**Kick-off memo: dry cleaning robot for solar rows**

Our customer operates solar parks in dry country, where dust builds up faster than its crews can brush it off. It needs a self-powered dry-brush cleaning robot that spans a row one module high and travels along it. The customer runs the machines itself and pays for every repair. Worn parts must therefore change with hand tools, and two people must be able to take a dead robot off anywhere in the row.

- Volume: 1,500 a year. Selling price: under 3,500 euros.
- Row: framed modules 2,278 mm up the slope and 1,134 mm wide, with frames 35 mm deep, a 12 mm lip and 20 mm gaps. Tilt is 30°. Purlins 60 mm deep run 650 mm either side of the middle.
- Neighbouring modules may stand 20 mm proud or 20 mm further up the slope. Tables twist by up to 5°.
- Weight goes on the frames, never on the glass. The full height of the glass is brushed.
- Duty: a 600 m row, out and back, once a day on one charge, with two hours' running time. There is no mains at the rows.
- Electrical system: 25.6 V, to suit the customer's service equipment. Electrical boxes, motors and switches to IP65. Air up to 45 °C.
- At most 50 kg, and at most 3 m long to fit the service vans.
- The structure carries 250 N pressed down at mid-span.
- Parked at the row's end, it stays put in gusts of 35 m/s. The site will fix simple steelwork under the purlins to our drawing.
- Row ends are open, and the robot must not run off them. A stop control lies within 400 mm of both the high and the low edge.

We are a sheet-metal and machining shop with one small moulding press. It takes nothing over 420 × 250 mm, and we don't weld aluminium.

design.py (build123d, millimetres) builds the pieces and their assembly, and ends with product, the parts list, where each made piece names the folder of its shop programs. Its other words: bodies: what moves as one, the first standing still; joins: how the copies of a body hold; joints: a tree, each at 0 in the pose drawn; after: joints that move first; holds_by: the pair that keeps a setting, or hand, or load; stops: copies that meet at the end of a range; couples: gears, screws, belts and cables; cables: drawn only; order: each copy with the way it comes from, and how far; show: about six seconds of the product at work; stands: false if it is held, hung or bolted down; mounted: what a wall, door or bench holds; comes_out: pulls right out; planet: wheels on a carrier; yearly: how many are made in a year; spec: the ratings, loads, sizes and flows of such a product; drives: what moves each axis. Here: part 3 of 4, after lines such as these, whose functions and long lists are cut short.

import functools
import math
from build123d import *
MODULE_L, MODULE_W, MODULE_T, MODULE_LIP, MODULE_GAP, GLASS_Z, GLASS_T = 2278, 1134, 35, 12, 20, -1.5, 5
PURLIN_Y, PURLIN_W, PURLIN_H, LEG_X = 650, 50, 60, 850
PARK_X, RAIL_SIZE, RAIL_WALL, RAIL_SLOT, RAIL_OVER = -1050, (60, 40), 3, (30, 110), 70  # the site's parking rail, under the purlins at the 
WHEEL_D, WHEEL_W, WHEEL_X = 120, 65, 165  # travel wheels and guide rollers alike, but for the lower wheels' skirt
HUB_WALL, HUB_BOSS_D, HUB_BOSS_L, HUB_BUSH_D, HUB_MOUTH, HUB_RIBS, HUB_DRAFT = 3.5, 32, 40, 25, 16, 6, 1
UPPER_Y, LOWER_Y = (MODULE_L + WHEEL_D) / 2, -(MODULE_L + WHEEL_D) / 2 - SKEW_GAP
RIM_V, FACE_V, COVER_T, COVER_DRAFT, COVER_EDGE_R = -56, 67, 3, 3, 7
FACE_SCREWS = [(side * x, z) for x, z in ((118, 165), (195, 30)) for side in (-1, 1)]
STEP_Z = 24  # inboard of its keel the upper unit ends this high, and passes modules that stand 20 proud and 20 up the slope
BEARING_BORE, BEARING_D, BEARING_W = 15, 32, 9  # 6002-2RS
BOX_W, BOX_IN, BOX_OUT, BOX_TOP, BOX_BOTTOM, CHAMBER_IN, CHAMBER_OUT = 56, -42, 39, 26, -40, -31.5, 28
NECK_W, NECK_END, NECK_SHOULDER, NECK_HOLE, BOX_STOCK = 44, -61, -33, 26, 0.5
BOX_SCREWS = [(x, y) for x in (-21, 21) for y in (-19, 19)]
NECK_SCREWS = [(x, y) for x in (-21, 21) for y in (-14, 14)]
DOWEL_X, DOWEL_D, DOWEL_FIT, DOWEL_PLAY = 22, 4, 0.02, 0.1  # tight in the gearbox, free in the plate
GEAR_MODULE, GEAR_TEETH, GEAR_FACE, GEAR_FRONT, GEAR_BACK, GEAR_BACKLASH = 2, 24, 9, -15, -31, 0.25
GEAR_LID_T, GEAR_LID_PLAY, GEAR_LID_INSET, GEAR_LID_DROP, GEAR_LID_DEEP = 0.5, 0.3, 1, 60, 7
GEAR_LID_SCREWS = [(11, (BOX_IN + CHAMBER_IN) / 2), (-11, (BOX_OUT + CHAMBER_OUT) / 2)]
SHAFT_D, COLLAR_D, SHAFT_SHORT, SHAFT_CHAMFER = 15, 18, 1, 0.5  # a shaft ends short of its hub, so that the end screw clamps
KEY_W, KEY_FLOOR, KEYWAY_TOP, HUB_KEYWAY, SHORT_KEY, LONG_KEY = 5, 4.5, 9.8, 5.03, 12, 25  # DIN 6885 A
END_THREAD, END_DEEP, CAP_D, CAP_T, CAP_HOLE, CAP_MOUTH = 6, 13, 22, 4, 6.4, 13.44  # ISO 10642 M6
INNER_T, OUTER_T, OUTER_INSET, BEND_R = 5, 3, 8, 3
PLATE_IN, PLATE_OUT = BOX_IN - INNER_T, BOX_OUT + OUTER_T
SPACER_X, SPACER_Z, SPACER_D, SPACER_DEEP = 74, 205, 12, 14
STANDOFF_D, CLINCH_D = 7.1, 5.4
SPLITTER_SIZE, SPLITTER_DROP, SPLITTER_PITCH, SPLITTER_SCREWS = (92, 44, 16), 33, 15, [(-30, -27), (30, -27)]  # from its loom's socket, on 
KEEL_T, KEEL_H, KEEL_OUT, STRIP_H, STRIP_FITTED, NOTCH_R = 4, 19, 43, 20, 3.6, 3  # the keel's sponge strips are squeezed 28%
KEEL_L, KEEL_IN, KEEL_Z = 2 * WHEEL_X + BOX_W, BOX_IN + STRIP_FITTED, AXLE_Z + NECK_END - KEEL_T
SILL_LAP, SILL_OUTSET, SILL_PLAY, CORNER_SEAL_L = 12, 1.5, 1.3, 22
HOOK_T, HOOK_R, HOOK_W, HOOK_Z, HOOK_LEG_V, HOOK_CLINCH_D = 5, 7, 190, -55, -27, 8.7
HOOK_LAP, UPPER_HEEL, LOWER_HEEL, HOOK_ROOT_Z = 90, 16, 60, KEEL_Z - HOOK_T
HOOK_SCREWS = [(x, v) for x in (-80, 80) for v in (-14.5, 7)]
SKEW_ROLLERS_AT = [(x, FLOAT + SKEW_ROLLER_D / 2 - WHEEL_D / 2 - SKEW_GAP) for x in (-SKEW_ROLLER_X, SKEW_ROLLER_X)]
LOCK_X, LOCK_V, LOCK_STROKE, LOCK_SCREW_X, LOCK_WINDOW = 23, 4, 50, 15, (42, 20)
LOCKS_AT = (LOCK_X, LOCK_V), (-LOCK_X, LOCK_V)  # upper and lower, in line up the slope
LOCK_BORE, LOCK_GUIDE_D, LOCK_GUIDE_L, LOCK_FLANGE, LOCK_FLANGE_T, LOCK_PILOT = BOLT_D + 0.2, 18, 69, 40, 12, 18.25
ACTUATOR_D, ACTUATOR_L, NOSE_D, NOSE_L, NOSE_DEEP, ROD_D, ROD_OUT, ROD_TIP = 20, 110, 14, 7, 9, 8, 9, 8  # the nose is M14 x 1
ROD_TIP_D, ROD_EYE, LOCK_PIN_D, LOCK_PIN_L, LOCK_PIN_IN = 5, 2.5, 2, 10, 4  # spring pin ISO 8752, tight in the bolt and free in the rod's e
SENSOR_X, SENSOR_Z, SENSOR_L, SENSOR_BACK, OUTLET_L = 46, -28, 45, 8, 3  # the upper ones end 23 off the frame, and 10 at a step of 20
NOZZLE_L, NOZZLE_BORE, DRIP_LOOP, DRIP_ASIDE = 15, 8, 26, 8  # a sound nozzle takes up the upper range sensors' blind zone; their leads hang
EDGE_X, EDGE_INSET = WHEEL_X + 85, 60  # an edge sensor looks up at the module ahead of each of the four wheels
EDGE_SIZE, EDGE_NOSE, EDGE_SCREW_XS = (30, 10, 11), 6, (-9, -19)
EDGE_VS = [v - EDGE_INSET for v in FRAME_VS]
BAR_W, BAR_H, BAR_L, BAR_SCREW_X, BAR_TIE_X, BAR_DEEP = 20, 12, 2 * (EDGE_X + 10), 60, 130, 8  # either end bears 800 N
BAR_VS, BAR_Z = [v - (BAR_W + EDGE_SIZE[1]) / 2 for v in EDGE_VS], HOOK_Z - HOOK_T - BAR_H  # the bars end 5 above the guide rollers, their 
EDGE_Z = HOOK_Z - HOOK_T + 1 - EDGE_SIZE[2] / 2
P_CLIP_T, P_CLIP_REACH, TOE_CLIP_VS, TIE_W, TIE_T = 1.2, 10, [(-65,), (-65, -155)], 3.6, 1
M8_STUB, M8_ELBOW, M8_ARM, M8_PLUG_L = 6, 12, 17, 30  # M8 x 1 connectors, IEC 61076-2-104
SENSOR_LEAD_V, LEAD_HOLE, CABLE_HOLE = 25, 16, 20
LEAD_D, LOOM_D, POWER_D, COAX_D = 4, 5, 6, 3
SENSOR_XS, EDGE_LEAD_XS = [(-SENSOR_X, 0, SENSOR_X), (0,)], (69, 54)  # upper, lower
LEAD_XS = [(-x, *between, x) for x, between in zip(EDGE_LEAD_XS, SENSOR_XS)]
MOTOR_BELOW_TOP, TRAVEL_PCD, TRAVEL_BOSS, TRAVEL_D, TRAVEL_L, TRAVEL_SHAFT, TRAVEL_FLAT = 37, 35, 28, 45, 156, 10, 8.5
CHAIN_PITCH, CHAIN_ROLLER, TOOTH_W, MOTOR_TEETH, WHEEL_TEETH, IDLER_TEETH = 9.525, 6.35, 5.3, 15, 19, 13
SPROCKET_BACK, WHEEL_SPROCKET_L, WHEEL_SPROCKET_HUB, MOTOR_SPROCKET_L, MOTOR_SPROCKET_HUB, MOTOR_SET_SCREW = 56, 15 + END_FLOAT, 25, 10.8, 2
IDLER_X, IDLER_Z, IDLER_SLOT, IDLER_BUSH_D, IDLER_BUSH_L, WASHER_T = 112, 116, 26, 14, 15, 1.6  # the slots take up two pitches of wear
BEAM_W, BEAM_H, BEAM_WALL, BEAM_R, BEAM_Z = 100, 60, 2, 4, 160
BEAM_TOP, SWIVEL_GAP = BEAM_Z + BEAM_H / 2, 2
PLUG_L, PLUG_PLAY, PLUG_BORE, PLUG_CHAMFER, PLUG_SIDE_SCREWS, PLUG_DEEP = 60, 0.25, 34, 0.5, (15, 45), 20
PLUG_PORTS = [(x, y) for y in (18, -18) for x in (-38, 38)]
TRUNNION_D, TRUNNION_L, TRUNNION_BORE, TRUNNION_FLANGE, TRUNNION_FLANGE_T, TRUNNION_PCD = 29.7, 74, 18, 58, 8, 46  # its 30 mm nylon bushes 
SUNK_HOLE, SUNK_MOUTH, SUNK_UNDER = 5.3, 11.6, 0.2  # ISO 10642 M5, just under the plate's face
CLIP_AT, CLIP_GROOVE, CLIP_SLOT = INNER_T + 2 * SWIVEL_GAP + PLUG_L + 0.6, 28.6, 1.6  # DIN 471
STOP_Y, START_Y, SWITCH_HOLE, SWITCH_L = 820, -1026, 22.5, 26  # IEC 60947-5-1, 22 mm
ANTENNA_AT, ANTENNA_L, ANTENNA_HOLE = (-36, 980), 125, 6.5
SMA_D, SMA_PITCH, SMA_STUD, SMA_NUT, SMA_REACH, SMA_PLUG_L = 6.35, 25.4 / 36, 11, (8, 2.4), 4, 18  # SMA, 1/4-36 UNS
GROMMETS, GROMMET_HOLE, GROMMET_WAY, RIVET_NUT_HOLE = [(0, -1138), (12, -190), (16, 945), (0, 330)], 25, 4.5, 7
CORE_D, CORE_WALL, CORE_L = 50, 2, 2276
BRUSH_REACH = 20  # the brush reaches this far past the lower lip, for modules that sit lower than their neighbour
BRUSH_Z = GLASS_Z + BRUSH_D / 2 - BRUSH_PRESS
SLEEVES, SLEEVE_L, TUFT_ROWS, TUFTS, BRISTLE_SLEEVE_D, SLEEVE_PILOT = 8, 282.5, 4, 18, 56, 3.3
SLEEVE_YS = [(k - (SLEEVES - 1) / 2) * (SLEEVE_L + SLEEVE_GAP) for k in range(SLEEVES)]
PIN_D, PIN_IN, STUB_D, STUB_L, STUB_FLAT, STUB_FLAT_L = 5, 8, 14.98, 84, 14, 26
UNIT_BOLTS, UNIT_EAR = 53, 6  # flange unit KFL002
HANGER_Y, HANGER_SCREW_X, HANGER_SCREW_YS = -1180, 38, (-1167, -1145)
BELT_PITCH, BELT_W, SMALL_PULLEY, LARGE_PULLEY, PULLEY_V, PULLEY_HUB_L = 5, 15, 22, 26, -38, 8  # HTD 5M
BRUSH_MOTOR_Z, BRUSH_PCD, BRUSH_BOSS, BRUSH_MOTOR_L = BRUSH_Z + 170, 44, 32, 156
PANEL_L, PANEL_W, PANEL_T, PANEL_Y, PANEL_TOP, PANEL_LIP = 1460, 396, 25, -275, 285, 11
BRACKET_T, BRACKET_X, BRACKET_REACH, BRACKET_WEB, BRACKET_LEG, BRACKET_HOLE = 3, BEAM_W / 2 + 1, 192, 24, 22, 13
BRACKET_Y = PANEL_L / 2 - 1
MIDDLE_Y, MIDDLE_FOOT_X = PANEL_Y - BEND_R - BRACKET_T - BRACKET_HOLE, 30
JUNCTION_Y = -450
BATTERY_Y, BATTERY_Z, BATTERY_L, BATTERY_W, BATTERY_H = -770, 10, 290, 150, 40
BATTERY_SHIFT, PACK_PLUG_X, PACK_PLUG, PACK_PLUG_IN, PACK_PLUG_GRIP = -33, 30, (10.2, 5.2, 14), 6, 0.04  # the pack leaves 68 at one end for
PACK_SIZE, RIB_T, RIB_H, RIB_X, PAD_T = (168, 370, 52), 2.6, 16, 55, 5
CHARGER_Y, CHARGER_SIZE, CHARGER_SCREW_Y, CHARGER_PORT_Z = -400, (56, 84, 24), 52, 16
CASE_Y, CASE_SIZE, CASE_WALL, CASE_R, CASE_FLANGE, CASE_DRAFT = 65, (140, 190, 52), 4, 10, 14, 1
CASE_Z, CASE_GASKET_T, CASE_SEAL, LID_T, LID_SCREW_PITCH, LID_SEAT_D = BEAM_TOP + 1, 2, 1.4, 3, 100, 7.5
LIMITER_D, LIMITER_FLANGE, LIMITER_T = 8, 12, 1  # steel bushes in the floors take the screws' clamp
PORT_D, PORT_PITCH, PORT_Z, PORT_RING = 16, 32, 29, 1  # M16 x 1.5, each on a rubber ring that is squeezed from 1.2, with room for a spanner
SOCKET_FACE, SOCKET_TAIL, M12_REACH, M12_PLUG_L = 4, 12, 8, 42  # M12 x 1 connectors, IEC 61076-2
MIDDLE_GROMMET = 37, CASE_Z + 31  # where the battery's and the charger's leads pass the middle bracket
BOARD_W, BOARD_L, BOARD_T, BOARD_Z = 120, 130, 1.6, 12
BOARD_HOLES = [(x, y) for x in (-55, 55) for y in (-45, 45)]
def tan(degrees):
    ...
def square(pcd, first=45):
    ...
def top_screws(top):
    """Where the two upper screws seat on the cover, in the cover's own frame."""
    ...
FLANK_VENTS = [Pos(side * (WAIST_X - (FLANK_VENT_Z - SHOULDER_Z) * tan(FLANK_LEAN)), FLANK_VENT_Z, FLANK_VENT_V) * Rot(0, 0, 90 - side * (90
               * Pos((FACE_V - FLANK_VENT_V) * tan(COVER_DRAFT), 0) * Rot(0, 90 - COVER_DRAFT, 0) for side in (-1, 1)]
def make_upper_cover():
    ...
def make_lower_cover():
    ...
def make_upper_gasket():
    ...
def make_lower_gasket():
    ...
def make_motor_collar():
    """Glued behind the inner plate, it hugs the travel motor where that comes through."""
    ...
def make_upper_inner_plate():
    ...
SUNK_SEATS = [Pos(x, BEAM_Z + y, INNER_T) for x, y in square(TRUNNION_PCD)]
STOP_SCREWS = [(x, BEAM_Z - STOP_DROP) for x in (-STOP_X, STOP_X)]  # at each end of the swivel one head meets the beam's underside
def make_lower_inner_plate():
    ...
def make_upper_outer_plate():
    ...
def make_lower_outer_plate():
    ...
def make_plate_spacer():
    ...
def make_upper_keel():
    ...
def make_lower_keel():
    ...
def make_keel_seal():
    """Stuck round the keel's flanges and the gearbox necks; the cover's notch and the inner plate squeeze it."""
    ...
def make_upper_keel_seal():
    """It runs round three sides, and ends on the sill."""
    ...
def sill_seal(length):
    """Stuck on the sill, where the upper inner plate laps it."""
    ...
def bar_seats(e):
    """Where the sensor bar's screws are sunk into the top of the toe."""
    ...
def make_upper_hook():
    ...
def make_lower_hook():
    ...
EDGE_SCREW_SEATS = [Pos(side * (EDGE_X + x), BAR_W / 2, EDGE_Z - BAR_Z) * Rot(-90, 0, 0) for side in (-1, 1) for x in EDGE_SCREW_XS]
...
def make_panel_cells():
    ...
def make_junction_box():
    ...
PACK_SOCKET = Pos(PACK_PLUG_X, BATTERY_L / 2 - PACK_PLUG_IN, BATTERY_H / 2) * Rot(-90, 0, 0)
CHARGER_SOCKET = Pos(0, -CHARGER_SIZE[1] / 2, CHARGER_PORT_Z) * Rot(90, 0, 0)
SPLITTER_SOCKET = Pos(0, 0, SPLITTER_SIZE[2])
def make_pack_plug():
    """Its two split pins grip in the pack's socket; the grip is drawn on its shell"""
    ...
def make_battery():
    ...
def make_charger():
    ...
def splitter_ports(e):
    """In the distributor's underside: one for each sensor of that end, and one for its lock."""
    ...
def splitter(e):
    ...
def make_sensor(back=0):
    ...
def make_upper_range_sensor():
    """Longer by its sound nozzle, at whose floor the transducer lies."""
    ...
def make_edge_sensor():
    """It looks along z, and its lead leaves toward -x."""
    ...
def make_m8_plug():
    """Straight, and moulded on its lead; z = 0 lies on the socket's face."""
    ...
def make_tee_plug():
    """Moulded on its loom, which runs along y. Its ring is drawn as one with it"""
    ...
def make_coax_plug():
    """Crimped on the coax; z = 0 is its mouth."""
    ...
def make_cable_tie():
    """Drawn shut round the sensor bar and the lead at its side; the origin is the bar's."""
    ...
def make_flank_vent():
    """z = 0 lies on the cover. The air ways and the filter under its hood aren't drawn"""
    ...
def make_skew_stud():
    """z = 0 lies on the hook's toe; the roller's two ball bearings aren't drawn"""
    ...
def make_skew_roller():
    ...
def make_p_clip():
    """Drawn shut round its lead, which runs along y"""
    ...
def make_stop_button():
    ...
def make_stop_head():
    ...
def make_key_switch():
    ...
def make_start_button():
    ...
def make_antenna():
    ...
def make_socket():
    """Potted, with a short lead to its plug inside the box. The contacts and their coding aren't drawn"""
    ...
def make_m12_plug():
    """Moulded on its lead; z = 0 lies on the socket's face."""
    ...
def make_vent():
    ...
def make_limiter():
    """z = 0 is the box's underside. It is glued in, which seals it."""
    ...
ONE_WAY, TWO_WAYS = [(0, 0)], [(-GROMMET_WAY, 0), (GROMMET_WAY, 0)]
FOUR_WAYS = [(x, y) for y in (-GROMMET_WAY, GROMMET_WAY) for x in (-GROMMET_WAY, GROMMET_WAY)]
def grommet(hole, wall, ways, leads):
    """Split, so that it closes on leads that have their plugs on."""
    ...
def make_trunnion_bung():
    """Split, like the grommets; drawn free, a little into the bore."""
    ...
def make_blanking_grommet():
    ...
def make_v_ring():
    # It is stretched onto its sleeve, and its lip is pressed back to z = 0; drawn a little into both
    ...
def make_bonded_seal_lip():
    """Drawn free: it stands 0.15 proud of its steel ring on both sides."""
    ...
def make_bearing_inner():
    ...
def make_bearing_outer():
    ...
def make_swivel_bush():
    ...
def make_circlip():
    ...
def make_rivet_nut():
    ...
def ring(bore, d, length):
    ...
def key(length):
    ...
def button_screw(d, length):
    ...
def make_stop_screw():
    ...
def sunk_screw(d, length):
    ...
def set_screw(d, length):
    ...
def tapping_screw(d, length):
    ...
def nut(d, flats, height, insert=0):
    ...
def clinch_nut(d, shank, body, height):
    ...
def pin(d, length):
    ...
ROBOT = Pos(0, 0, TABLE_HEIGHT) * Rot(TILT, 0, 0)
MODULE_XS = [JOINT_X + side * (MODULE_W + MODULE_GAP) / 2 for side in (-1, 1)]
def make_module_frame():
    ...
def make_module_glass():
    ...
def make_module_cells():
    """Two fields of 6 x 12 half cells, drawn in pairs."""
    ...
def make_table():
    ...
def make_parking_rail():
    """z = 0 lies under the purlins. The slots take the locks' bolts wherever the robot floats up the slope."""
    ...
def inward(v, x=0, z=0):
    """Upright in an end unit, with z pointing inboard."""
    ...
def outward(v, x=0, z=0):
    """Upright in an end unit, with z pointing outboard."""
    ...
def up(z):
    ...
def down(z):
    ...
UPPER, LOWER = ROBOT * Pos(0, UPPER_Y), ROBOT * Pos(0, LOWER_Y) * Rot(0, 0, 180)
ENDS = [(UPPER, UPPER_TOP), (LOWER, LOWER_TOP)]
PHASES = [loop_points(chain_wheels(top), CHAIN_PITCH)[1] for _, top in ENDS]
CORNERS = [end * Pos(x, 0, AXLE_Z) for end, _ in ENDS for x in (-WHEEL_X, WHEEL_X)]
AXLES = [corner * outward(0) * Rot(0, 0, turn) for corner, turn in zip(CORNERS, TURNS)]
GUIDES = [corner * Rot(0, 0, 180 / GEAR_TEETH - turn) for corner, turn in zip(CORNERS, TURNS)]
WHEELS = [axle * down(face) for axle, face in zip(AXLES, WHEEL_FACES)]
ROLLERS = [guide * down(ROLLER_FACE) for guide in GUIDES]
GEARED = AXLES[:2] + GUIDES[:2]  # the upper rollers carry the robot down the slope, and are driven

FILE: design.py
BEARINGS = [axle * up(z) for axle in AXLES for z in (AXLE_SEAT[0], AXLE_SEAT[1] - BEARING_W)] + [guide * up(z) for guide in GUIDES for z in (GUIDE_SEAT[1] - BEARING_W, GUIDE_SEAT[0])]
SHAFT_ENDS = [hub_place * up(HUB_BOSS_L) for hub_place in WHEELS + ROLLERS] + [axle * up(SPROCKET_BACK) for axle in AXLES] + [guide * up(GEAR_FRONT) for guide in GUIDES[:2]]
MOTORS = [end * outward(BOX_OUT, 0, top - MOTOR_BELOW_TOP) for end, top in ENDS]
MOTOR_SHAFTS = [motor * Rot(0, 0, phases[2] % (360 / MOTOR_TEETH)) for motor, phases in zip(MOTORS, PHASES)]
MOTOR_SPROCKETS = [rod * down(SPROCKET_BACK - BOX_OUT) for rod in MOTOR_SHAFTS]
IDLERS = [end * outward(SPROCKET_BACK) * Pos(*chain_wheels(top)[k][:2]) * Rot(0, 0, (phases[k] + 180) % (360 / IDLER_TEETH)) for (end, top), phases in zip(ENDS, PHASES) for k in (1, 3)]
TOP_SCREWS = [end * outward(0) * seat for end, top in ENDS for seat in top_screws(top)]
SENSORS = [end * inward(SENSOR_BACK, x, SENSOR_Z) for end, x in ((UPPER, -SENSOR_X), (UPPER, SENSOR_X), (LOWER, 0), (UPPER, 0))]
BARS = [end * Pos(0, v, BAR_Z) for (end, _), v in zip(ENDS, BAR_VS)]
EDGE_SENSORS = [end * Pos(side * EDGE_X, v, EDGE_Z) * Rot(0, 0, 90 - side * 90) for (end, _), v in zip(ENDS, EDGE_VS) for side in (-1, 1)]
P_CLIPS = [end * Pos(side * x, v) * Rot(0, 0, 90 + side * 90) * down(HOOK_Z - HOOK_T) for (end, _), x, vs in zip(ENDS, EDGE_LEAD_XS, TOE_CLIP_VS) for v in vs for side in (-1, 1)]
SPLITTERS = [end * inward(BOX_OUT, 0, BEAM_Z) for end, _ in ENDS]
SPLITTER_PLUGS = [place * SPLITTER_SOCKET for place in SPLITTERS]
SENSOR_PLUGS = [[place * port for port in splitter_ports(e)] for e, place in enumerate(SPLITTERS)]
LOCKS = [end * Pos(x, v, KEEL_Z + KEEL_T) for (end, _), (x, v) in zip(ENDS, LOCKS_AT)]
ACTUATORS = [lock * up(LOCK_FLANGE_T) for lock in LOCKS]
SKEW_ROLLERS = [LOWER * Pos(x, v, HOOK_Z) for x, v in SKEW_ROLLERS_AT]
SWITCHES = [ROBOT * seat for seat in SWITCH_SEATS]
SWITCH_PLUGS = [place * down(-SWITCH_L) for place in SWITCHES]
COAX_PLUG = ROBOT * Pos(*ANTENNA_AT) * down(BEAM_TOP - SMA_STUD + SMA_REACH)
PLUGS = [UPPER * outward(PLATE_IN, 0, BEAM_Z), LOWER * outward(PLATE_IN - SWIVEL_GAP, 0, BEAM_Z)]
TRUNNION = LOWER * inward(BOX_IN, 0, BEAM_Z)
BRUSH = ROBOT * outward(-BRUSH_REACH / 2, 0, BRUSH_Z) * Rot(0, 0, BRUSH_TURN)
CORE_ENDS = [BRUSH * up(CORE_L / 2), BRUSH * down(-CORE_L / 2)]
FLANGE_UNITS = [UPPER * inward(PLATE_IN, 0, BRUSH_Z), ROBOT * outward(HANGER_Y, 0, BRUSH_Z)]
UNIT_WALLS = [INNER_T, OUTER_T]
BRUSH_MOTOR = UPPER * outward(PLATE_IN, 0, BRUSH_MOTOR_Z)
BRUSH_MOTOR_SHAFT = BRUSH_MOTOR * Rot(0, 0, BELT_PHASES[1] % (360 / SMALL_PULLEY))
PULLEYS = [BRUSH_MOTOR_SHAFT * up(PULLEY_V - PLATE_IN), BRUSH * up(UPPER_Y + PULLEY_V + BRUSH_REACH / 2)]
PANEL = ROBOT * Pos(0, PANEL_Y, PANEL_TOP)
BRACKETS = [ROBOT * Pos(0, PANEL_Y) * Rot(0, 0, turn) * outward(-BRACKET_Y) for turn in (0, 180)]
CASE, PACK = ROBOT * Pos(0, CASE_Y, CASE_Z), ROBOT * Pos(0, BATTERY_Y, CASE_Z)
CASE_RIM, PACK_RIM = CASE * up(CASE_SIZE[2]), PACK * up(PACK_SIZE[2])
MIDDLE = ROBOT * outward(MIDDLE_Y)
BRACKET_GROMMET = MIDDLE * Pos(*MIDDLE_GROMMET, BRACKET_T)
CHARGER, BATTERY = ROBOT * Pos(0, CHARGER_Y, CASE_Z), PACK * Pos(0, BATTERY_SHIFT, BATTERY_Z)
PORTS = [CASE * seat for seat in CASE_PORT_SEATS] + [PACK * seat for seat in PACK_PORT_SEATS]
PORT_USES = {"Battery": (0, 9), "Charger": (1,), "Travel": (8, 2), "Brush": (7,), "Upper loom": (6,), "Lower loom": (3,), "Antenna": (5,)}
VENT_PORTS = 4, 10
SOCKETS = {use: [PORTS[k] * up(PORT_RING) for k in ports] for use, ports in PORT_USES.items()}
LEAD_PLUGS = {use: [place * up(SOCKET_FACE) for place in places] for use, places in SOCKETS.items()}
LEAD_PLUGS["Panel"] = [CHARGER * CHARGER_SOCKET]  # the charging panel's lead
LEAD_HOLES = [end * Pos(x, SENSOR_LEAD_V, KEEL_Z + KEEL_T) for (end, _), xs in zip(ENDS, LEAD_XS) for x in xs]
HOOK_BOLTS = [end * Pos(x, v) for end, _ in ENDS for x, v in HOOK_SCREWS]
RADIAL = Rot(0, 90, 0)

if __name__ == "__main__":
    gearbox, mitre_gear, guide_shaft, upper_axle, lower_axle = make_gearbox(), make_mitre_gear(), make_guide_shaft(), make_upper_axle(), make_lower_axle()
    bearing_inner, bearing_outer, v_ring, spacer = make_bearing_inner(), make_bearing_outer(), make_v_ring(), make_plate_spacer()
    upper_sleeve, lower_sleeve, guide_sleeve = make_upper_sleeve(), make_lower_sleeve(), make_guide_sleeve()
    wheel_hub, wheel_tread, roller_tread, motor_collar = make_wheel_hub(), make_wheel_tread(), make_roller_tread(), make_motor_collar()
    lower_wheel_hub, lower_wheel_tread = make_lower_wheel_hub(), make_lower_wheel_tread()
    wheel_sprocket, motor_sprocket, idler_sprocket, idler_bush = make_wheel_sprocket(), make_motor_sprocket(), make_idler_sprocket(), make_idler_bush()
    hub_bush, gear_lid, skew_stud, skew_roller, corner_seal = make_hub_bush(), make_gear_lid(), make_skew_stud(), make_skew_roller(), sill_seal(CORNER_SEAL_L)
    travel_motor, travel_shaft, beam_plug, swivel_bush = make_travel_motor(), make_travel_motor_shaft(), make_beam_plug(), make_swivel_bush()
    core_plug, brush_stub, bristle_sleeve, flange_unit, unit_ring = make_core_plug(), make_brush_stub(), make_bristle_sleeve(), make_flange_unit(), make_flange_unit_ring()
    left_bracket, right_bracket, module_frame, module_glass, module_cells = make_left_bracket(), make_right_bracket(), make_module_frame(), make_module_glass(), make_module_cells()
    sensor, upper_range_sensor, vent, rivet_nut, limiter, p_clip = make_sensor(), make_upper_range_sensor(), make_vent(), make_rivet_nut(), make_limiter(), make_p_clip()
    socket, m12_plug, m8_plug, tee_plug, stop_button, stop_head = make_socket(), make_m12_plug(), make_m8_plug(), make_tee_plug(), make_stop_button(), make_stop_head()
    lock_guide, lock_bolt, lock_actuator, lock_rod = make_lock_guide(), make_lock_bolt(), make_lock_actuator(), make_lock_rod()
    lock_pin = ring(1.2, LOCK_PIN_D, LOCK_PIN_L)
    sensor_bar, edge_sensor, cable_tie, flank_vent, m3x16, m5x16_sunk = make_sensor_bar(), make_edge_sensor(), make_cable_tie(), make_flank_vent(), button_screw(3, 16), sunk_screw(5, 16)
    twin_grommet, lead_grommet, blank = grommet(GROMMET_HOLE, BEAM_WALL, TWO_WAYS, [POWER_D] * 2), grommet(LEAD_HOLE, KEEL_T, ONE_WAY, [LEAD_D]), make_blanking_grommet()
    m4_clinch, m6_clinch, m4x6 = clinch_nut(4, CLINCH_D, 7.9, 2), clinch_nut(6, HOOK_CLINCH_D, 11, 4), button_screw(4, 6)
    m4x10, m5x12, m5x16, m5x20, m6x16, m6x20, m6x30 = (button_screw(*size) for size in ((4, 10), (5, 12), (5, 16), (5, 20), (6, 16), (6, 20), (6, 30)))
    m8x16, m8x20, m5_sunk, m8_cap = button_screw(8, 16), button_screw(8, 20), sunk_screw(5, 12), make_stop_screw()

    m6_sunk, end_cap, port_ring = sunk_screw(END_THREAD, 16), make_end_cap(), ring(PORT_D, 20, 1.2)
    m3_set, m4_set, m5_set = set_screw(3, 8), set_screw(4, 4), set_screw(5, 8)
    small_tapping, sleeve_tapping, lid_tapping = tapping_screw(2.9, 9.5), tapping_screw(4.2, 9.5), tapping_screw(4.2, 13)
    lock_nut, m8_lock_nut, sensor_nut, switch_nut = nut(6, 10, 5.2, 7), nut(8, 13, 6.8, 9.2), nut(12, 17, 4), nut(22, 25, 4)
    washer, shim, standoff = ring(6.4, 18, WASHER_T), ring(SHAFT_D + 0.1, 21, 2), ring(4, STANDOFF_D, 25)
    seal_ring, seal_lip = ring(7.4, 10, 1), make_bonded_seal_lip()
    short_key, long_key, dowel, spring_pin = key(SHORT_KEY), key(LONG_KEY), pin(DOWEL_D, 12), ring(3, PIN_D, CORE_D)

    assembly = Compound(children=[
        make_table(),  # Table-1
        ROBOT * Pos(PARK_X + LOCK_X, 0, -MODULE_T - PURLIN_H) * make_parking_rail(),  # Parking rail-1
        *[ROBOT * Pos(x, 0) * module_frame for x in MODULE_XS],  # Module frame
        *[ROBOT * Pos(x, 0) * module_glass for x in MODULE_XS],  # Module glass
        *[ROBOT * Pos(x, 0) * module_cells for x in MODULE_XS],  # Module cells
        ROBOT * make_beam(),  # Beam-1
        *[place * beam_plug for place in PLUGS],  # Beam plug
        *[ROBOT * seat * m8x16 for seat in plug_screws(1) + plug_screws(0)],  # Beam screw
        *[PLUGS[0] * Pos(x, y, INNER_T) * m8x20 for x, y in PLUG_PORTS],  # Plate screw
        *[ROBOT * seat * rivet_nut for seat in RIVET_NUT_SEATS],  # Rivet nut
        ROBOT * GROMMET_SEATS[0] * grommet(GROMMET_HOLE, BEAM_WALL, ONE_WAY, [POWER_D]),  # Grommet-1
        *[ROBOT * seat * twin_grommet for seat in GROMMET_SEATS[1:3]],  # Twin grommet
        ROBOT * GROMMET_SEATS[3] * grommet(GROMMET_HOLE, BEAM_WALL, FOUR_WAYS, [LOOM_D, POWER_D, COAX_D, POWER_D]),  # Quad grommet-1
        *[place * lead_grommet for place in LEAD_HOLES],  # Keel grommet
        UPPER * outward(BOX_IN, 0, BEAM_Z) * grommet(CABLE_HOLE, INNER_T, ONE_WAY, [LOOM_D]),  # Plate grommet-1
        *[ROBOT * seat * blank for seat in ACCESS_SEATS],  # Blanking grommet
        TRUNNION * make_trunnion(),  # Trunnion-1
        *[LOWER * inward(BOX_IN) * seat * up(-SUNK_UNDER) * m5_sunk for seat in SUNK_SEATS],  # Trunnion screw
        *[PLUGS[1] * place * swivel_bush for place in (up(0), down(-PLUG_L))],  # Swivel bush
        TRUNNION * up(CLIP_AT) * make_circlip(),  # Circlip-1
        PLUGS[1] * ring(42.3, 66, 1.5),  # Thrust washer-1
        TRUNNION * down(-TRUNNION_FLANGE_T) * make_trunnion_bung(),  # Trunnion bung-1
        *[LOWER * inward(PLATE_IN, x, z) * m8_cap for x, z in STOP_SCREWS],  # Stop screw
        *[LOWER * outward(BOX_IN, x, z) * m8_lock_nut for x, z in STOP_SCREWS],  # Stop nut
        UPPER * inward(BOX_IN) * make_upper_inner_plate(),  # Upper inner plate-1
        LOWER * inward(BOX_IN) * make_lower_inner_plate(),  # Lower inner plate-1
        UPPER * inward(PLATE_OUT) * make_upper_outer_plate(),  # Upper outer plate-1
        LOWER * inward(PLATE_OUT) * make_lower_outer_plate(),  # Lower outer plate-1
        UPPER * inward(BOX_IN) * make_upper_gasket(),  # Upper gasket-1
        LOWER * inward(BOX_IN) * make_lower_gasket(),  # Lower gasket-1
        *[end * outward(BOX_IN, 0, top - MOTOR_BELOW_TOP) * motor_collar for end, top in ENDS],  # Motor collar
        UPPER * outward(0) * make_upper_cover(),  # Upper cover-1
        LOWER * outward(0) * make_lower_cover(),  # Lower cover-1
        *[LOWER * outward(0) * seat * flank_vent for seat in FLANK_VENTS],  # Flank vent
        UPPER * up(KEEL_Z) * make_upper_keel(),  # Upper keel-1
        LOWER * up(KEEL_Z) * make_lower_keel(),  # Lower keel-1
        LOWER * up(KEEL_Z + KEEL_T / 2) * make_keel_seal(),  # Keel seal-1
        UPPER * up(KEEL_Z + KEEL_T / 2) * make_upper_keel_seal(),  # Upper keel seal-1
        UPPER * Pos(0, KEEL_IN, STEP_Z) * sill_seal(2 * WHEEL_X - BOX_W),  # Sill seal-1
        *[UPPER * Pos(side * (KEEL_L + CORNER_SEAL_L) / 2, KEEL_IN, STEP_Z) * corner_seal for side in (-1, 1)],  # Corner seal
        UPPER * up(HOOK_ROOT_Z) * make_upper_hook(),  # Upper hook-1
        LOWER * up(HOOK_ROOT_Z) * make_lower_hook(),  # Lower hook-1
        *[place * down(HOOK_ROOT_Z) * m6x16 for place in HOOK_BOLTS],  # Hook screw
        *[place * up(KEEL_Z + KEEL_T) * m6_clinch for place in HOOK_BOLTS],  # Hook nut
        *[place * skew_stud for place in SKEW_ROLLERS],  # Skew stud
        *[place * skew_roller for place in SKEW_ROLLERS],  # Skew roller
        *[place * down(-HOOK_T) * m8_lock_nut for place in SKEW_ROLLERS],  # Skew nut
        *[place * lock_guide for place in LOCKS],  # Lock guide
        *[place * Pos(side * LOCK_SCREW_X, 0) * down(-KEEL_T) * m5x16 for place in LOCKS for side in (-1, 1)],  # Lock screw
        *[place * lock_actuator for place in ACTUATORS],  # Lock actuator
        *[place * lock_rod for place in ACTUATORS],  # Lock rod
        *[place * up(-ROD_OUT) * lock_bolt for place in ACTUATORS],  # Lock bolt
        *[place * Pos(0, LOCK_PIN_L / 2, -ROD_OUT - LOCK_PIN_IN) * Rot(90, 0, 0) * lock_pin for place in ACTUATORS],  # Lock pin
        *[end * outward(BOX_IN, x, SPACER_Z) * spacer for end, _ in ENDS for x in (-SPACER_X, SPACER_X)],  # Plate spacer
        *[end * inward(PLATE_IN, x, SPACER_Z) * m5x16 for end, _ in ENDS for x in (-SPACER_X, SPACER_X)],  # Inner spacer screw
        *[end * outward(PLATE_OUT, x, SPACER_Z) * m5x12 for end, _ in ENDS for x in (-SPACER_X, SPACER_X)],  # Outer spacer screw
        *[end * outward(BOX_OUT, x, z) * standoff for end, _ in ENDS for x, z in FACE_SCREWS],  # Cover standoff
        *[end * outward(FACE_V, x, z) * m4x10 for end, _ in ENDS for x, z in FACE_SCREWS],  # Face screw
        *[seat * down(-COVER_T - OUTER_T) * m4_clinch for seat in TOP_SCREWS],  # Clinch nut
        *[seat * m4x10 for seat in TOP_SCREWS],  # Top screw
        *[corner * gearbox for corner in CORNERS],  # Gearbox
        *[corner * up(BOX_TOP) * gear_lid for corner in CORNERS[:2]],  # Gear lid
        *[corner * Pos(x, y, BOX_TOP + GEAR_LID_T) * m4x6 for corner in CORNERS[:2] for x, y in GEAR_LID_SCREWS],  # Gear lid screw
        *[corner * outward(PLATE_IN + 1, x) * dowel for corner in CORNERS for x in (-DOWEL_X, DOWEL_X)],  # Dowel
        *[corner * inward(PLATE_IN, x, z) * m5x16 for corner in CORNERS for x, z in BOX_SCREWS],  # Inner gearbox screw
        *[corner * outward(PLATE_OUT, x, z) * m5x12 for corner in CORNERS for x, z in BOX_SCREWS],  # Outer gearbox screw
        *[corner * Pos(x, y) * down(NECK_END - KEEL_T) * m5x16 for corner in CORNERS for x, y in NECK_SCREWS],  # Keel screw
        *[axle * upper_axle for axle in AXLES[:2]],  # Upper axle
        *[axle * lower_axle for axle in AXLES[2:]],  # Lower axle
        *[guide * guide_shaft for guide in GUIDES],  # Guide shaft
        *[place * bearing_inner for place in BEARINGS],  # Bearing inner ring
        *[place * bearing_outer for place in BEARINGS],  # Bearing outer ring
        *[place * mitre_gear for place in GEARED],  # Mitre gear
        *[place * up(GEAR_KEY[0]) * short_key for place in GEARED],  # Gear key
        *[place * down(GEAR_BACK) * shim for place in GEARED],  # Gear shim
        *[axle * up(AXLE_SEAT[1]) * shim for axle in AXLES],  # Sprocket shim
        *[axle * up(SPROCKET_KEY[0]) * short_key for axle in AXLES],  # Sprocket key
        *[axle * down(SPROCKET_BACK) * wheel_sprocket for axle in AXLES],  # Wheel sprocket
        *[axle * down(BOX_IN) * upper_sleeve for axle in AXLES[:2]],  # Upper sleeve
        *[axle * down(BOX_IN) * lower_sleeve for axle in AXLES[2:]],  # Lower sleeve
        *[guide * down(GUIDE_SEAT[0]) * guide_sleeve for guide in GUIDES],  # Guide sleeve
        *[place * v_ring for place in [axle * down(PLATE_IN) for axle in AXLES] + [guide * down(NECK_END - KEEL_T) for guide in GUIDES]],  # V-ring
        *[place * up(HUB_BOSS_L / 2) * long_key for place in WHEELS + ROLLERS],  # Hub key
        *[place * hub_bush for place in WHEELS + ROLLERS],  # Hub bush
        *[place * wheel_hub for place in WHEELS[:2] + ROLLERS],  # Wheel hub
        *[place * lower_wheel_hub for place in WHEELS[2:]],  # Lower wheel hub
        *[place * wheel_tread for place in WHEELS[:2]],  # Wheel tread
        *[place * lower_wheel_tread for place in WHEELS[2:]],  # Lower wheel tread
        *[place * roller_tread for place in ROLLERS],  # Roller tread
        *[place * end_cap for place in SHAFT_ENDS],  # End cap
        *[place * up(CAP_T) * m6_sunk for place in SHAFT_ENDS],  # End screw
        *[place * travel_motor for place in MOTORS],  # Travel motor
        *[place * travel_shaft for place in MOTOR_SHAFTS],  # Travel motor shaft
        *[place * Pos(x, y, OUTER_T) * m4x10 for place in MOTORS for x, y in square(TRAVEL_PCD)],  # Travel motor screw
        *[place * motor_sprocket for place in MOTOR_SPROCKETS],  # Motor sprocket
        *[place * Pos(TRAVEL_FLAT - TRAVEL_SHAFT / 2 + 8, 0, MOTOR_SET_SCREW) * RADIAL * m3_set for place in MOTOR_SPROCKETS],  # Sprocket set screw
        *[place * down(0) * idler_sprocket for place in IDLERS],  # Idler sprocket
        *[place * down(0) * idler_bush for place in IDLERS],  # Idler bush
        *[place * up(PLATE_OUT + IDLER_BUSH_L - SPROCKET_BACK) * m6x30 for place in IDLERS],  # Idler screw
        *[place * down(BOX_OUT - SPROCKET_BACK) * washer for place in IDLERS],  # Idler washer
        *[place * down(BOX_OUT - SPROCKET_BACK - WASHER_T) * lock_nut for place in IDLERS],  # Idler nut
        UPPER * outward(SPROCKET_BACK - TOOTH_W / 2) * make_upper_chain(),  # Upper chain-1
        LOWER * outward(SPROCKET_BACK - TOOTH_W / 2) * make_lower_chain(),  # Lower chain-1
        BRUSH * make_brush_core(),  # Brush core-1
        *[place * core_plug for place in CORE_ENDS],  # Core plug
        CORE_ENDS[0] * brush_stub,  # Brush stub-1
        CORE_ENDS[1] * make_lower_brush_stub(),  # Lower brush stub-1
        *[place * Pos(0, CORE_D / 2, -PIN_IN) * Rot(90, 0, 0) * spring_pin for place in CORE_ENDS],  # Spring pin
        *[BRUSH * up(y) * bristle_sleeve for y in SLEEVE_YS],  # Bristle sleeve
        *[BRUSH * Pos(BRISTLE_SLEEVE_D / 2 - 0.5, 0, y) * RADIAL * sleeve_tapping for y in SLEEVE_YS],  # Sleeve screw
        *[place * flange_unit for place in FLANGE_UNITS],  # Flange unit
        *[place * Rot(0, 0, 180) * unit_ring for place in FLANGE_UNITS],  # Flange unit ring
        *[place * Pos(0, -STUB_D / 2 - 4, 16.5) * Rot(90, 0, 0) * m4_set for place in FLANGE_UNITS],  # Ring set screw
        *[place * Pos(side * UNIT_BOLTS / 2, 0) * down(-wall) * m6x20 for place, wall in zip(FLANGE_UNITS, UNIT_WALLS) for side in (-1, 1)],  # Unit screw
        *[place * Pos(side * UNIT_BOLTS / 2, 0, UNIT_EAR) * Rot(0, 0, 30) * lock_nut for place in FLANGE_UNITS for side in (-1, 1)],  # Unit nut
        ROBOT * outward(HANGER_Y - OUTER_T) * make_brush_hanger(),  # Brush hanger-1
        *[ROBOT * seat * up(1 + OUTER_T) * m5x16 for seat in HANGER_SEATS],  # Hanger screw
        BRUSH_MOTOR * make_brush_motor(),  # Brush motor-1
        BRUSH_MOTOR_SHAFT * make_brush_motor_shaft(),  # Brush motor shaft-1
        *[BRUSH_MOTOR * Pos(x, y, INNER_T) * m5x12 for x, y in square(BRUSH_PCD, 0)],  # Brush motor screw
        PULLEYS[0] * make_motor_pulley(),  # Motor pulley-1
        PULLEYS[1] * make_brush_pulley(),  # Brush pulley-1
        *[place * Pos(flat + 8, 0, PULLEY_HUB_L / 2) * RADIAL * m5_set for place, flat in zip(PULLEYS, (5, STUB_FLAT - SHAFT_D / 2))],  # Pulley set screw
        UPPER * outward(PULLEY_V + PULLEY_HUB_L + 2 + BELT_W / 2) * make_belt(),  # Belt-1
        *[place * left_bracket for place in BRACKETS],  # Left bracket
        *[place * right_bracket for place in BRACKETS],  # Right bracket
        MIDDLE * make_middle_bracket(),  # Middle bracket-1
        BRACKET_GROMMET * grommet(GROMMET_HOLE, BRACKET_T, TWO_WAYS, [POWER_D] * 2),  # Bracket grommet-1
        *[ROBOT * seat * up(1 + BRACKET_T) * m5x16 for seat in BRACKET_SEATS + MIDDLE_SEATS],  # Bracket screw
        PANEL * make_panel_frame(),  # Panel frame-1
        PANEL * make_panel_laminate(),  # Panel laminate-1
        PANEL * make_panel_cells(),  # Panel cells-1
        PANEL * Pos(0, JUNCTION_Y - PANEL_Y) * down(-5.5) * make_junction_box(),  # Junction box-1
        *[PANEL * Pos(x, y) * down(-PANEL_T - BRACKET_T) * m5x12 for x, y in PANEL_SCREWS],  # Panel screw
        PACK * make_battery_box(),  # Battery box-1
        BATTERY * make_battery(),  # Battery-1
        BATTERY * PACK_SOCKET * make_pack_plug(),  # Pack plug-1
        PACK_RIM * make_battery_gasket(),  # Battery gasket-1
        PACK_RIM * up(CASE_SEAL - PAD_T) * make_battery_pad(),  # Battery pad-1
        PACK_RIM * up(CASE_SEAL) * make_battery_lid(),  # Battery lid-1
        CHARGER * make_charger(),  # Charger-1
        *[ROBOT * seat * up(4) * m5x16 for seat in CHARGER_SEATS],  # Charger screw
        CASE * make_control_box(),  # Control box-1
        *[ROBOT * seat * up(1) * limiter for seat in CASE_SEATS],  # Floor bush
        *[ROBOT * seat * up(1 + CASE_WALL + LIMITER_T) * seal_ring for seat in CASE_SEATS],  # Bonded seal ring
        *[ROBOT * seat * up(1 + CASE_WALL + LIMITER_T) * seal_lip for seat in CASE_SEATS],  # Bonded seal lip
        *[ROBOT * seat * up(2 + CASE_WALL + LIMITER_T) * m5x20 for seat in CASE_SEATS],  # Box screw
        CASE * up(BOARD_Z) * make_controller_board(),  # Controller board-1
        *[CASE * Pos(x, y, BOARD_Z + BOARD_T) * small_tapping for x, y in BOARD_HOLES],  # Board screw
        *[place * socket for place in SOCKETS["Battery"]],  # Battery socket
        *[place * m12_plug for place in LEAD_PLUGS["Battery"]],  # Battery plug
        *[place * socket for place in SOCKETS["Charger"]],  # Charger socket
        *[place * m12_plug for place in LEAD_PLUGS["Charger"]],  # Charger plug
        LEAD_PLUGS["Panel"][0] * m12_plug,  # Panel plug-1
        *[place * socket for place in SOCKETS["Travel"]],  # Travel socket
        *[place * m12_plug for place in LEAD_PLUGS["Travel"]],  # Travel plug
        *[place * socket for place in SOCKETS["Brush"]],  # Brush socket
        *[place * m12_plug for place in LEAD_PLUGS["Brush"]],  # Brush plug
        *[place * socket for place in SOCKETS["Upper loom"]],  # Upper loom socket
        *[place * m12_plug for place in LEAD_PLUGS["Upper loom"]],  # Upper loom plug
        *[place * socket for place in SOCKETS["Lower loom"]],  # Lower loom socket
        *[place * m12_plug for place in LEAD_PLUGS["Lower loom"]],  # Lower loom plug
        *[place * socket for place in SOCKETS["Antenna"]],  # Antenna socket
        *[place * m12_plug for place in LEAD_PLUGS["Antenna"]],  # Antenna plug
        *[PORTS[k] * up(PORT_RING) * vent for k in VENT_PORTS],  # Vent
        *[place * port_ring for place in PORTS],  # Socket ring
        CASE_RIM * make_box_gasket(),  # Box gasket-1
        CASE_RIM * up(CASE_SEAL) * make_box_lid(),  # Box lid-1
        *[rim * Pos(x, y, CASE_SEAL + LID_T) * lid_tapping for rim, size in ((CASE_RIM, CASE_SIZE), (PACK_RIM, PACK_SIZE)) for x, y in lid_screws(size)],  # Lid screw
        *[place * stop_button for place in SWITCHES[:2]],  # Stop button
        *[place * stop_head for place in SWITCHES[:2]],  # Stop button head
        SWITCHES[2] * make_key_switch(),  # Key switch-1
        SWITCHES[3] * make_start_button(),  # Start button-1
        *[place * down(-BEAM_WALL) * switch_nut for place in SWITCHES],  # Switch nut
        *[place * tee_plug for place in SWITCH_PLUGS],  # Switch plug
        ROBOT * Pos(*ANTENNA_AT, BEAM_TOP) * make_antenna(),  # Antenna-1
        ROBOT * Pos(*ANTENNA_AT) * down(BEAM_TOP - BEAM_WALL) * nut(SMA_D, *SMA_NUT),  # Antenna nut-1
        COAX_PLUG * make_coax_plug(),  # Coax plug-1
        *[place * upper_range_sensor for place in SENSORS[:2]],  # Upper range sensor
        SENSORS[2] * sensor,  # Range sensor-1
        SENSORS[3] * sensor,  # End sensor-1
        *[place * side * sensor_nut for place in SENSORS for side in (down(SENSOR_BACK - HOOK_LEG_V), up(SENSOR_BACK - HOOK_LEG_V + HOOK_T))],  # Sensor nut
        *[place * sensor_bar for place in BARS],  # Sensor bar
        *[end * up(HOOK_ROOT_Z - SUNK_UNDER) * seat * m5x16_sunk for e, (end, _) in enumerate(ENDS) for seat in bar_seats(e)],  # Bar screw
        *[place * edge_sensor for place in EDGE_SENSORS],  # Edge sensor
        *[place * seat * up(EDGE_SIZE[1]) * m3x16 for place in BARS for seat in EDGE_SCREW_SEATS],  # Edge sensor screw
        *[place * Pos(side * BAR_TIE_X, 0) * cable_tie for place in BARS for side in (-1, 1)],  # Cable tie
        *[place * m8_plug for places in SENSOR_PLUGS for place in places],  # Sensor plug
        *[place * p_clip for place in P_CLIPS],  # P-clip
        *[place * Pos(P_CLIP_REACH, 0, 2 * P_CLIP_T) * m4x6 for place in P_CLIPS],  # Clip screw
        SPLITTERS[0] * splitter(0),  # Upper splitter-1
        SPLITTERS[1] * splitter(1),  # Lower splitter-1
        *[place * m12_plug for place in SPLITTER_PLUGS],  # Splitter plug
        *[place * Pos(x, y) * down(-OUTER_T) * m4x10 for place in SPLITTERS for x, y in SPLITTER_SCREWS],  # Splitter screw
    ])


def at(frame, x=0, y=0, z=0):
    return list((frame * Pos(x, y, z)).position)


def way(frame, x=0, y=0, z=0):
    return list((frame * Pos(x, y, z)).position - frame.position)


def nth(name, k=0, count=1):
    """The k-th set of count copies."""
    return [f"{name}-{k * count + i + 1}" for i in range(count)]


def put(copies, frame, x=0, y=0, z=0):
    """The copies come from (x, y, z) away in that frame."""
    return {"put": copies, "from": list(Vector(way(frame, x, y, z)).normalized()), "travel": math.hypot(x, y, z)}


def each(name, frames, z, first=0):
    return [put(nth(name, first + k), frame, z=z) for k, frame in enumerate(frames)]


def bearing(k):
    return nth("Bearing inner ring", k) + nth("Bearing outer ring", k)

def hub_parts(k):
    """The hub and the tread on shaft k; the two lower wheels have wider ones."""
    if k in (2, 3):
        return [f"Lower wheel hub-{k - 1}", f"Lower wheel tread-{k - 1}"]
    return [f"Wheel hub-{k + 1}", f"Wheel tread-{k + 1}"] if k < 2 else [f"Wheel hub-{k - 1}", f"Roller tread-{k - 3}"]


def shaft_parts(k):
    """What turns with shaft k: the four axles, then the four guide shafts. The first two of each are the upper ones, and have gears."""
    common = nth("Bearing inner ring", k, 2) + [f"{name}-{k + 1}" for name in ("V-ring", "Hub key", "Hub bush", "End cap", "End screw")] + hub_parts(k)
    if k % 4 < 2:
        common += [f"{name}-{k // 2 + k % 2 + 1}" for name in ("Mitre gear", "Gear key", "Gear shim")]
    if k < 6:
        common += nth("End cap", 8 + k) + nth("End screw", 8 + k)
    if k >= 4:
        return [f"{name}-{k - 3}" for name in ("Guide shaft", "Guide sleeve")] + common
    own = [f"{END_NAMES[k // 2]} {name}-{k % 2 + 1}" for name in ("axle", "sleeve")]
    return own + [f"{name}-{k + 1}" for name in ("Sprocket shim", "Sprocket key", "Wheel sprocket")] + common


def gearbox_steps(k):
    """At the lower end the box only carries the bearings."""
    axle, guide, (rod, *_) = AXLES[k], GUIDES[k], shaft_parts(k)

    def upper(*steps):
        return steps if k < 2 else ()

    return {"group": f"gearbox {k + 1}", "steps": [
        {"group": f"guide shaft {k + 1}", "steps": [
            {"put": nth("Guide shaft", k)}, put(bearing(8 + 2 * k), guide, z=30), put(bearing(9 + 2 * k), guide, z=-65),
            *upper(put(nth("Gear shim", 2 + k), guide, z=20), put(nth("Gear key", 2 + k), guide, x=10))]},
        {"group": f"axle {k + 1}", "steps": [{"put": [rod]}, *upper(put(nth("Gear key", k), axle, x=10))]},
        {"put": nth("Gearbox", k)}, put(nth("Dowel", k, 2), axle, z=-12), *upper(put(nth("Mitre gear", 2 + k), guide, z=60)), put([f"@guide shaft {k + 1}"], guide, z=-50),
        *upper(put(nth("End cap", 12 + k), guide, z=45), put(nth("End screw", 12 + k), guide, z=55), put(nth("Mitre gear", k), guide, z=55)), put([f"@axle {k + 1}"], axle, z=200),
        *upper(put(nth("Gear shim", k), axle, z=-125)), put(bearing(2 * k), axle, z=-125), put(bearing(2 * k + 1), axle, z=30), put(nth("Sprocket shim", k), axle, z=20),
        put(nth("Sprocket key", k), axle, x=10), *upper(put(nth("Gear lid", k), guide, z=65), put(nth("Gear lid screw", k, 2), guide, z=10))]}


def keel_steps(e):
    """The keel with its seals and its parking lock, and the hook with all that it carries."""
    end, name = ENDS[e][0], END_NAMES[e]
    sensors = [[*nth("Upper range sensor", 0, 2), "End sensor-1"], ["Range sensor-1"]][e]
    nuts, clips = [copy for k in [(0, 1, 3), (2,)][e] for copy in nth("Sensor nut", k, 2)], [(1, 2), (3, 4, 5, 6)][e]
    steps = [{"put": [f"{name} keel-1"]}, put(nth("Hook nut", e, 4), end, z=5), put(KEEL_GROMMETS[e], end, z=10), put(KEEL_SEALS[e][:1], end, z=20),
             put(nth("Lock guide", e), end, z=75), put(nth("Lock screw", e, 2), end, z=-75),
             {"group": f"{name} bolt", "steps": [{"put": nth("Lock actuator", e) + nth("Lock rod", e)}, put(nth("Lock bolt", e), end, z=-12), put(nth("Lock pin", e), end, y=15)]},
             put([f"@{name} bolt"], end, z=90),
             put([f"{name} hook-1"], end, z=-75), put(nth("Hook screw", e, 4), end, z=-20),
             put(sensors, end, y=45), put(nuts[::2], end, y=50 + NOZZLE_L), put(nuts[1::2], end, y=-15),
             put(nth("Sensor bar", e), end, z=-10), put(nth("Bar screw", e, 2), end, z=20), put(nth("Edge sensor", e, 2), end, y=10), put(nth("Edge sensor screw", e, 4), end, y=20),
             put([f"P-clip-{k}" for k in clips], end, z=-10), put([f"Clip screw-{k}" for k in clips], end, z=-10), {"put": nth("Cable tie", e, 2), "in_place": "tied"}]
    if e:
        steps += [put(nth("Skew stud", 0, 2) + nth("Skew roller", 0, 2), end, z=20), put(nth("Skew nut", 0, 2), end, z=-15)]
    else:
        steps += [put(KEEL_SEALS[e][1:], end, y=-10)]
    return {"group": f"{name} keel", "steps": steps}


def plugging_steps(e):
    """The loom's plug comes out of the beam, through the upper plate or the trunnion; then the split grommet or bung is closed behind it."""
    end, first = ENDS[e][0], e * len(SENSOR_PLUGS[0])
    return [put([f"Sensor plug-{first + k + 1}" for k in range(len(SENSOR_PLUGS[e]))], end, z=-10),
            put(nth("Splitter plug", e), end, y=-150), put([("Plate grommet-1", "Trunnion bung-1")[e]], end, y=11)]


def end_unit_steps(e):
    """From the gearboxes to the wheels, on an inner plate that is in place."""
    end, name, corners = ENDS[e][0], END_NAMES[e], (2 * e, 2 * e + 1)
    steps = [put([f"{name} gasket-1"], end, y=40), put(nth("Motor collar", e), end, y=10)]
    for k in corners:
        steps += [gearbox_steps(k), put([f"@gearbox {k + 1}"], end, y=130), put(nth("Inner gearbox screw", k, 4), end, y=-20)]
    steps += [
        put(nth("Plate spacer", e, 2), end, y=20), put(nth("Inner spacer screw", e, 2), end, y=-20),
        keel_steps(e), {"put": [f"@{name} keel"], "path": [way(end, y=2), way(end, z=-130)]},  # up over the guide shafts, then inboard onto its seals
        put(nth("Keel screw", e, 8), end, z=-20),
        {"group": f"{name} outer plate", "steps": [
            {"put": [f"{name} outer plate-1"]}, put(nth("Cover standoff", e, 4), end, y=-30), put(nth("Clinch nut", e, 2), TOP_SCREWS[2 * e], z=-10),
            put([f"{name} splitter-1"], end, y=-20), put(nth("Splitter screw", e, 2), end, y=12),
            put(nth("Travel motor", e) + nth("Travel motor shaft", e), end, y=-30), put(nth("Travel motor screw", e, 4), end, y=12),
            put(nth("Motor sprocket", e), end, y=20), put(nth("Sprocket set screw", e), MOTOR_SPROCKETS[e], x=10),
            put(nth("Idler sprocket", e, 2) + nth("Idler bush", e, 2), end, y=10), put(nth("Idler screw", e, 2), end, y=35),
            put(nth("Idler washer", e, 2), end, y=-15), put(nth("Idler nut", e, 2), end, y=-15)]},
        put([f"@{name} outer plate"], end, y=160), put(nth("Outer gearbox screw", e, 8) + nth("Outer spacer screw", e, 2), end, y=15), *plugging_steps(e)]
    for k in corners:
        axle, guide = AXLES[k], GUIDES[k]
        steps += [put(nth("Wheel sprocket", k), axle, z=20), put(nth("End cap", 8 + k), axle, z=5), put(nth("End screw", 8 + k), axle, z=15)]
        for j, frame, kind in ((k, axle, "Wheel"), (4 + k, guide, "Roller")):
            steps += [put(shaft_parts(j)[1:2], frame, z=-120), put(nth("V-ring", j), frame, z=-120), put(nth("Hub key", j), frame, x=10),
                      {"group": f"{kind} {k + 1}", "steps": [  # the hub is injection moulded over its bush, and the tread over the hub
                          {"put": nth("Hub bush", j)}, put(hub_parts(j)[:1], frame, z=45), {"put": hub_parts(j)[1:], "in_place": "poured"}]},
                      put([f"@{kind} {k + 1}"], frame, z=-50), put(nth("End cap", j), frame, z=-50), put(nth("End screw", j), frame, z=-60)]
    return steps + [{"put": [f"{name} chain-1"], "in_place": "wound"}]  # laid round the sprockets and shut with its connecting link


def cover_steps(e):
    end = ENDS[e][0]
    vents = each("Flank vent", [end * outward(0) * seat for seat in FLANK_VENTS], 10) if e else []
    return [put([f"{END_NAMES[e]} cover-1"], end, y=130), *vents, put(nth("Face screw", e, 4), end, y=12), put(nth("Top screw", e, 2), TOP_SCREWS[2 * e], z=12)]


def box_steps(name, k):
    """A box with its floor bushes, its sockets and its vent."""
    ports = range(len(CASE_PORT_SEATS), len(PORTS)) if k else range(len(CASE_PORT_SEATS))
    steps = [{"put": [f"{name}-1"]}, put(nth("Floor bush", k, 4), ROBOT, z=60), *each("Socket ring", [PORTS[j] for j in ports], 5, ports[0])]
    steps += [put(nth(f"{use} socket", i), PORTS[j], z=15) for use, js in PORT_USES.items() for i, j in enumerate(js) if j in ports]
    return [{"group": name, "steps": steps + [put(nth("Vent", k), PORTS[VENT_PORTS[k]], z=12)]}, put([f"@{name}"], ROBOT, z=20)]


def robot_steps():
    def seats(places):
        return [ROBOT * place for place in places]
    brush = [{"put": ["Brush core-1"]}]
    for k, place in enumerate(CORE_ENDS):
        brush += [put(nth("Core plug", k), place, z=30), put([BRUSH_STUBS[k]], place, z=35), put(nth("Spring pin", k), place, y=55)]
    brush += [step for k in range(SLEEVES) for step in (put(nth("Bristle sleeve", k), BRUSH, z=CORE_L + STUB_L), put(nth("Sleeve screw", k), BRUSH, x=45))]
    upper = [{"put": ["Upper inner plate-1"]}, put(["Beam plug-1"], UPPER, y=-10), put(nth("Plate screw", 0, 4), UPPER, y=25)]
    lower = [{"put": ["Lower inner plate-1"]}, put(["Trunnion-1"], LOWER, y=80), put(nth("Trunnion screw", 0, 4), LOWER, y=-15),
             put(nth("Stop screw", 0, 2), LOWER, y=-20), put(nth("Stop nut", 0, 2), LOWER, y=15),
             {"group": "swivel", "steps": [{"put": ["Beam plug-2"]}, put(["Swivel bush-1"], LOWER, y=30), put(["Swivel bush-2"], LOWER, y=-30), put(["Thrust washer-1"], LOWER, y=5)]},
             put(["@swivel"], LOWER, y=-80), put(["Circlip-1"], LOWER, y=-10), *end_unit_steps(1)]
    switches = [nth("Stop button", k) + nth("Stop button head", k) for k in (0, 1)] + [["Key switch-1"], ["Start button-1"]]
    return [
        {"put": ["Beam-1"]}, *each("Rivet nut", seats(RIVET_NUT_SEATS), 15),
        *[put(copies, place, z=40) for copies, place in zip(switches, SWITCHES)], *each("Switch nut", SWITCHES, -105), *each("Switch plug", SWITCH_PLUGS, 80),
        put(["Antenna-1"], ROBOT, z=40), put(["Antenna nut-1"], ROBOT, z=-65), put(["Coax plug-1"], ROBOT, z=-60), *each("Blanking grommet", seats(ACCESS_SEATS), 8),
        {"group": "upper plate", "steps": upper}, put(["@upper plate"], UPPER, y=65), *each("Beam screw", seats(plug_screws(1)), 20),  # the plate is the plug's shoulder
        put(["Brush motor-1", "Brush motor shaft-1"], UPPER, y=-35), put(nth("Brush motor screw", 0, 4), UPPER, y=15),
        put(["Flange unit-1", "Flange unit ring-1"], UPPER, y=-10), put(nth("Unit screw", 0, 2), UPPER, y=25), put(nth("Unit nut", 0, 2), UPPER, y=-12),
        {"group": "brush", "steps": brush}, {"put": ["@brush"], "path": [way(ROBOT, y=-62), way(ROBOT, z=-80)]}, put(["Ring set screw-1"], ROBOT, z=-10),
        put(["Motor pulley-1", "Brush pulley-1"], UPPER, y=30), *each("Pulley set screw", [place * RADIAL for place in PULLEYS], 12),
        {"put": ["Belt-1"], "in_place": "wound"},  # the endless belt goes on together with its pulleys
        {"group": "hanger", "steps": [{"put": ["Brush hanger-1"]}, put(["Flange unit-2", "Flange unit ring-2"], LOWER, y=-10), put(nth("Unit screw", 1, 2), LOWER, y=25), put(nth("Unit nut", 1, 2), LOWER, y=-14)]},
        put(["@hanger"], LOWER, y=110), put(nth("Hanger screw", 0, 4), ROBOT, z=-20), put(["Ring set screw-2"], ROBOT, z=-10),
        {"group": "lower unit", "steps": lower}, put(["@lower unit"], LOWER, y=170), *each("Beam screw", seats(plug_screws(0)), 20, 4),  # the thrust washer is this plug's shoulder
        *end_unit_steps(0), put(BEAM_GROMMETS, ROBOT, z=8),
        put(["Charger-1"], ROBOT, z=20), put(nth("Charger screw", 0, 2), ROBOT, z=35),
        *box_steps("Control box", 0), *box_steps("Battery box", 1),
        *[put(nth("Bonded seal ring", k) + nth("Bonded seal lip", k), ROBOT, z=85) for k in range(8)], put(nth("Box screw", 0, 8), ROBOT, z=100),
        put(["Controller board-1", "Battery-1"], ROBOT, z=85), put(nth("Board screw", 0, 4), ROBOT, z=55), put(["Pack plug-1"], ROBOT, y=10),
        put(["Box gasket-1", "Battery gasket-1"], ROBOT, z=20),
        {"group": "battery lid", "steps": [{"put": ["Battery lid-1"]}, put(["Battery pad-1"], ROBOT, z=-10)]}, put(["@battery lid"], ROBOT, z=10),
        put(["Box lid-1"], ROBOT, z=10), put(nth("Lid screw", 0, len(lid_screws(CASE_SIZE) + lid_screws(PACK_SIZE))), ROBOT, z=20),
        put(["Left bracket-1", "Right bracket-2"], ROBOT, x=-20), put(["Right bracket-1", "Left bracket-2"], ROBOT, x=20), put(["Middle bracket-1"], ROBOT, z=10),
        *each("Bracket screw", seats(BRACKET_SEATS + MIDDLE_SEATS), 20), put(["Bracket grommet-1"], ROBOT, y=8),
        *[step for use, places in LEAD_PLUGS.items() for step in each(f"{use} plug", places, 12)],
        put(["Panel frame-1", "Panel laminate-1", "Panel cells-1", "Junction box-1"], ROBOT, z=60), put(nth("Panel screw", 0, len(PANEL_SCREWS)), ROBOT, z=-15),
        *cover_steps(0), *cover_steps(1)]


def cable(d, corners, swivels=lambda y: False, finish="black rubber"):
    """A cable through corners in the robot's frame, each rounded to a radius of over three diameters."""
    corners = [Vector(c) for c in corners]
    ways = [(b - a).normalized() for a, b in zip(corners, corners[1:])]
    points = [(corners[0], ways[0])]
    for corner, before, after in zip(corners[1:], ways, ways[1:]):
        reach = 3.2 * d * max(tan(before.get_angle(after) / 2), 0.3)
        points += [(corner - before * reach, before), (corner + after * reach, after)]
    points.append((corners[-1], ways[-1]))
    return {"d": d, "finish": finish, "through": [["lower unit" if swivels(p.Y) else "chassis", at(ROBOT, *p), way(ROBOT, *w)] for p, w in points]}


def spot(place, x=0, y=0, z=0):
    """A point of a place, in the robot's frame."""
    return tuple((ROBOT.inverse() * place * Pos(x, y, z)).position)


def from_plug(use, k=0):
    """Out of an M12 plug, and a little straight on."""
    return [spot(LEAD_PLUGS[use][k], z=M12_PLUG_L + run) for run in (0, 24)]


def by_grommet(k, way, *zs):
    return [(GROMMETS[k][0] + way[0], GROMMETS[k][1] + way[1], z) for z in zs]


def by_bracket(way):
    return [spot(BRACKET_GROMMET, *way, z) for z in (30, -18)]


def arm(plug, side=1):
    """Where the loom leaves a switch's tee; side 1 points down the slope."""
    return spot(plug, 0, side * M8_ARM, M8_ELBOW)


def drip_loop(x):
    """From the keel down past an upper range sensor, and round into its back."""
    beside, behind, low = x + math.copysign(DRIP_ASIDE, x), SENSOR_LEAD_V + DRIP_LOOP, SENSOR_Z - DRIP_LOOP
    return [(x, SENSOR_LEAD_V, KEEL_Z - 2 * LEAD_D), (beside, SENSOR_LEAD_V, SENSOR_Z), (beside, SENSOR_LEAD_V, low), (x, behind, low), (x, behind, SENSOR_Z),
            (x, SENSOR_BACK + NOZZLE_L + OUTLET_L, SENSOR_Z)]
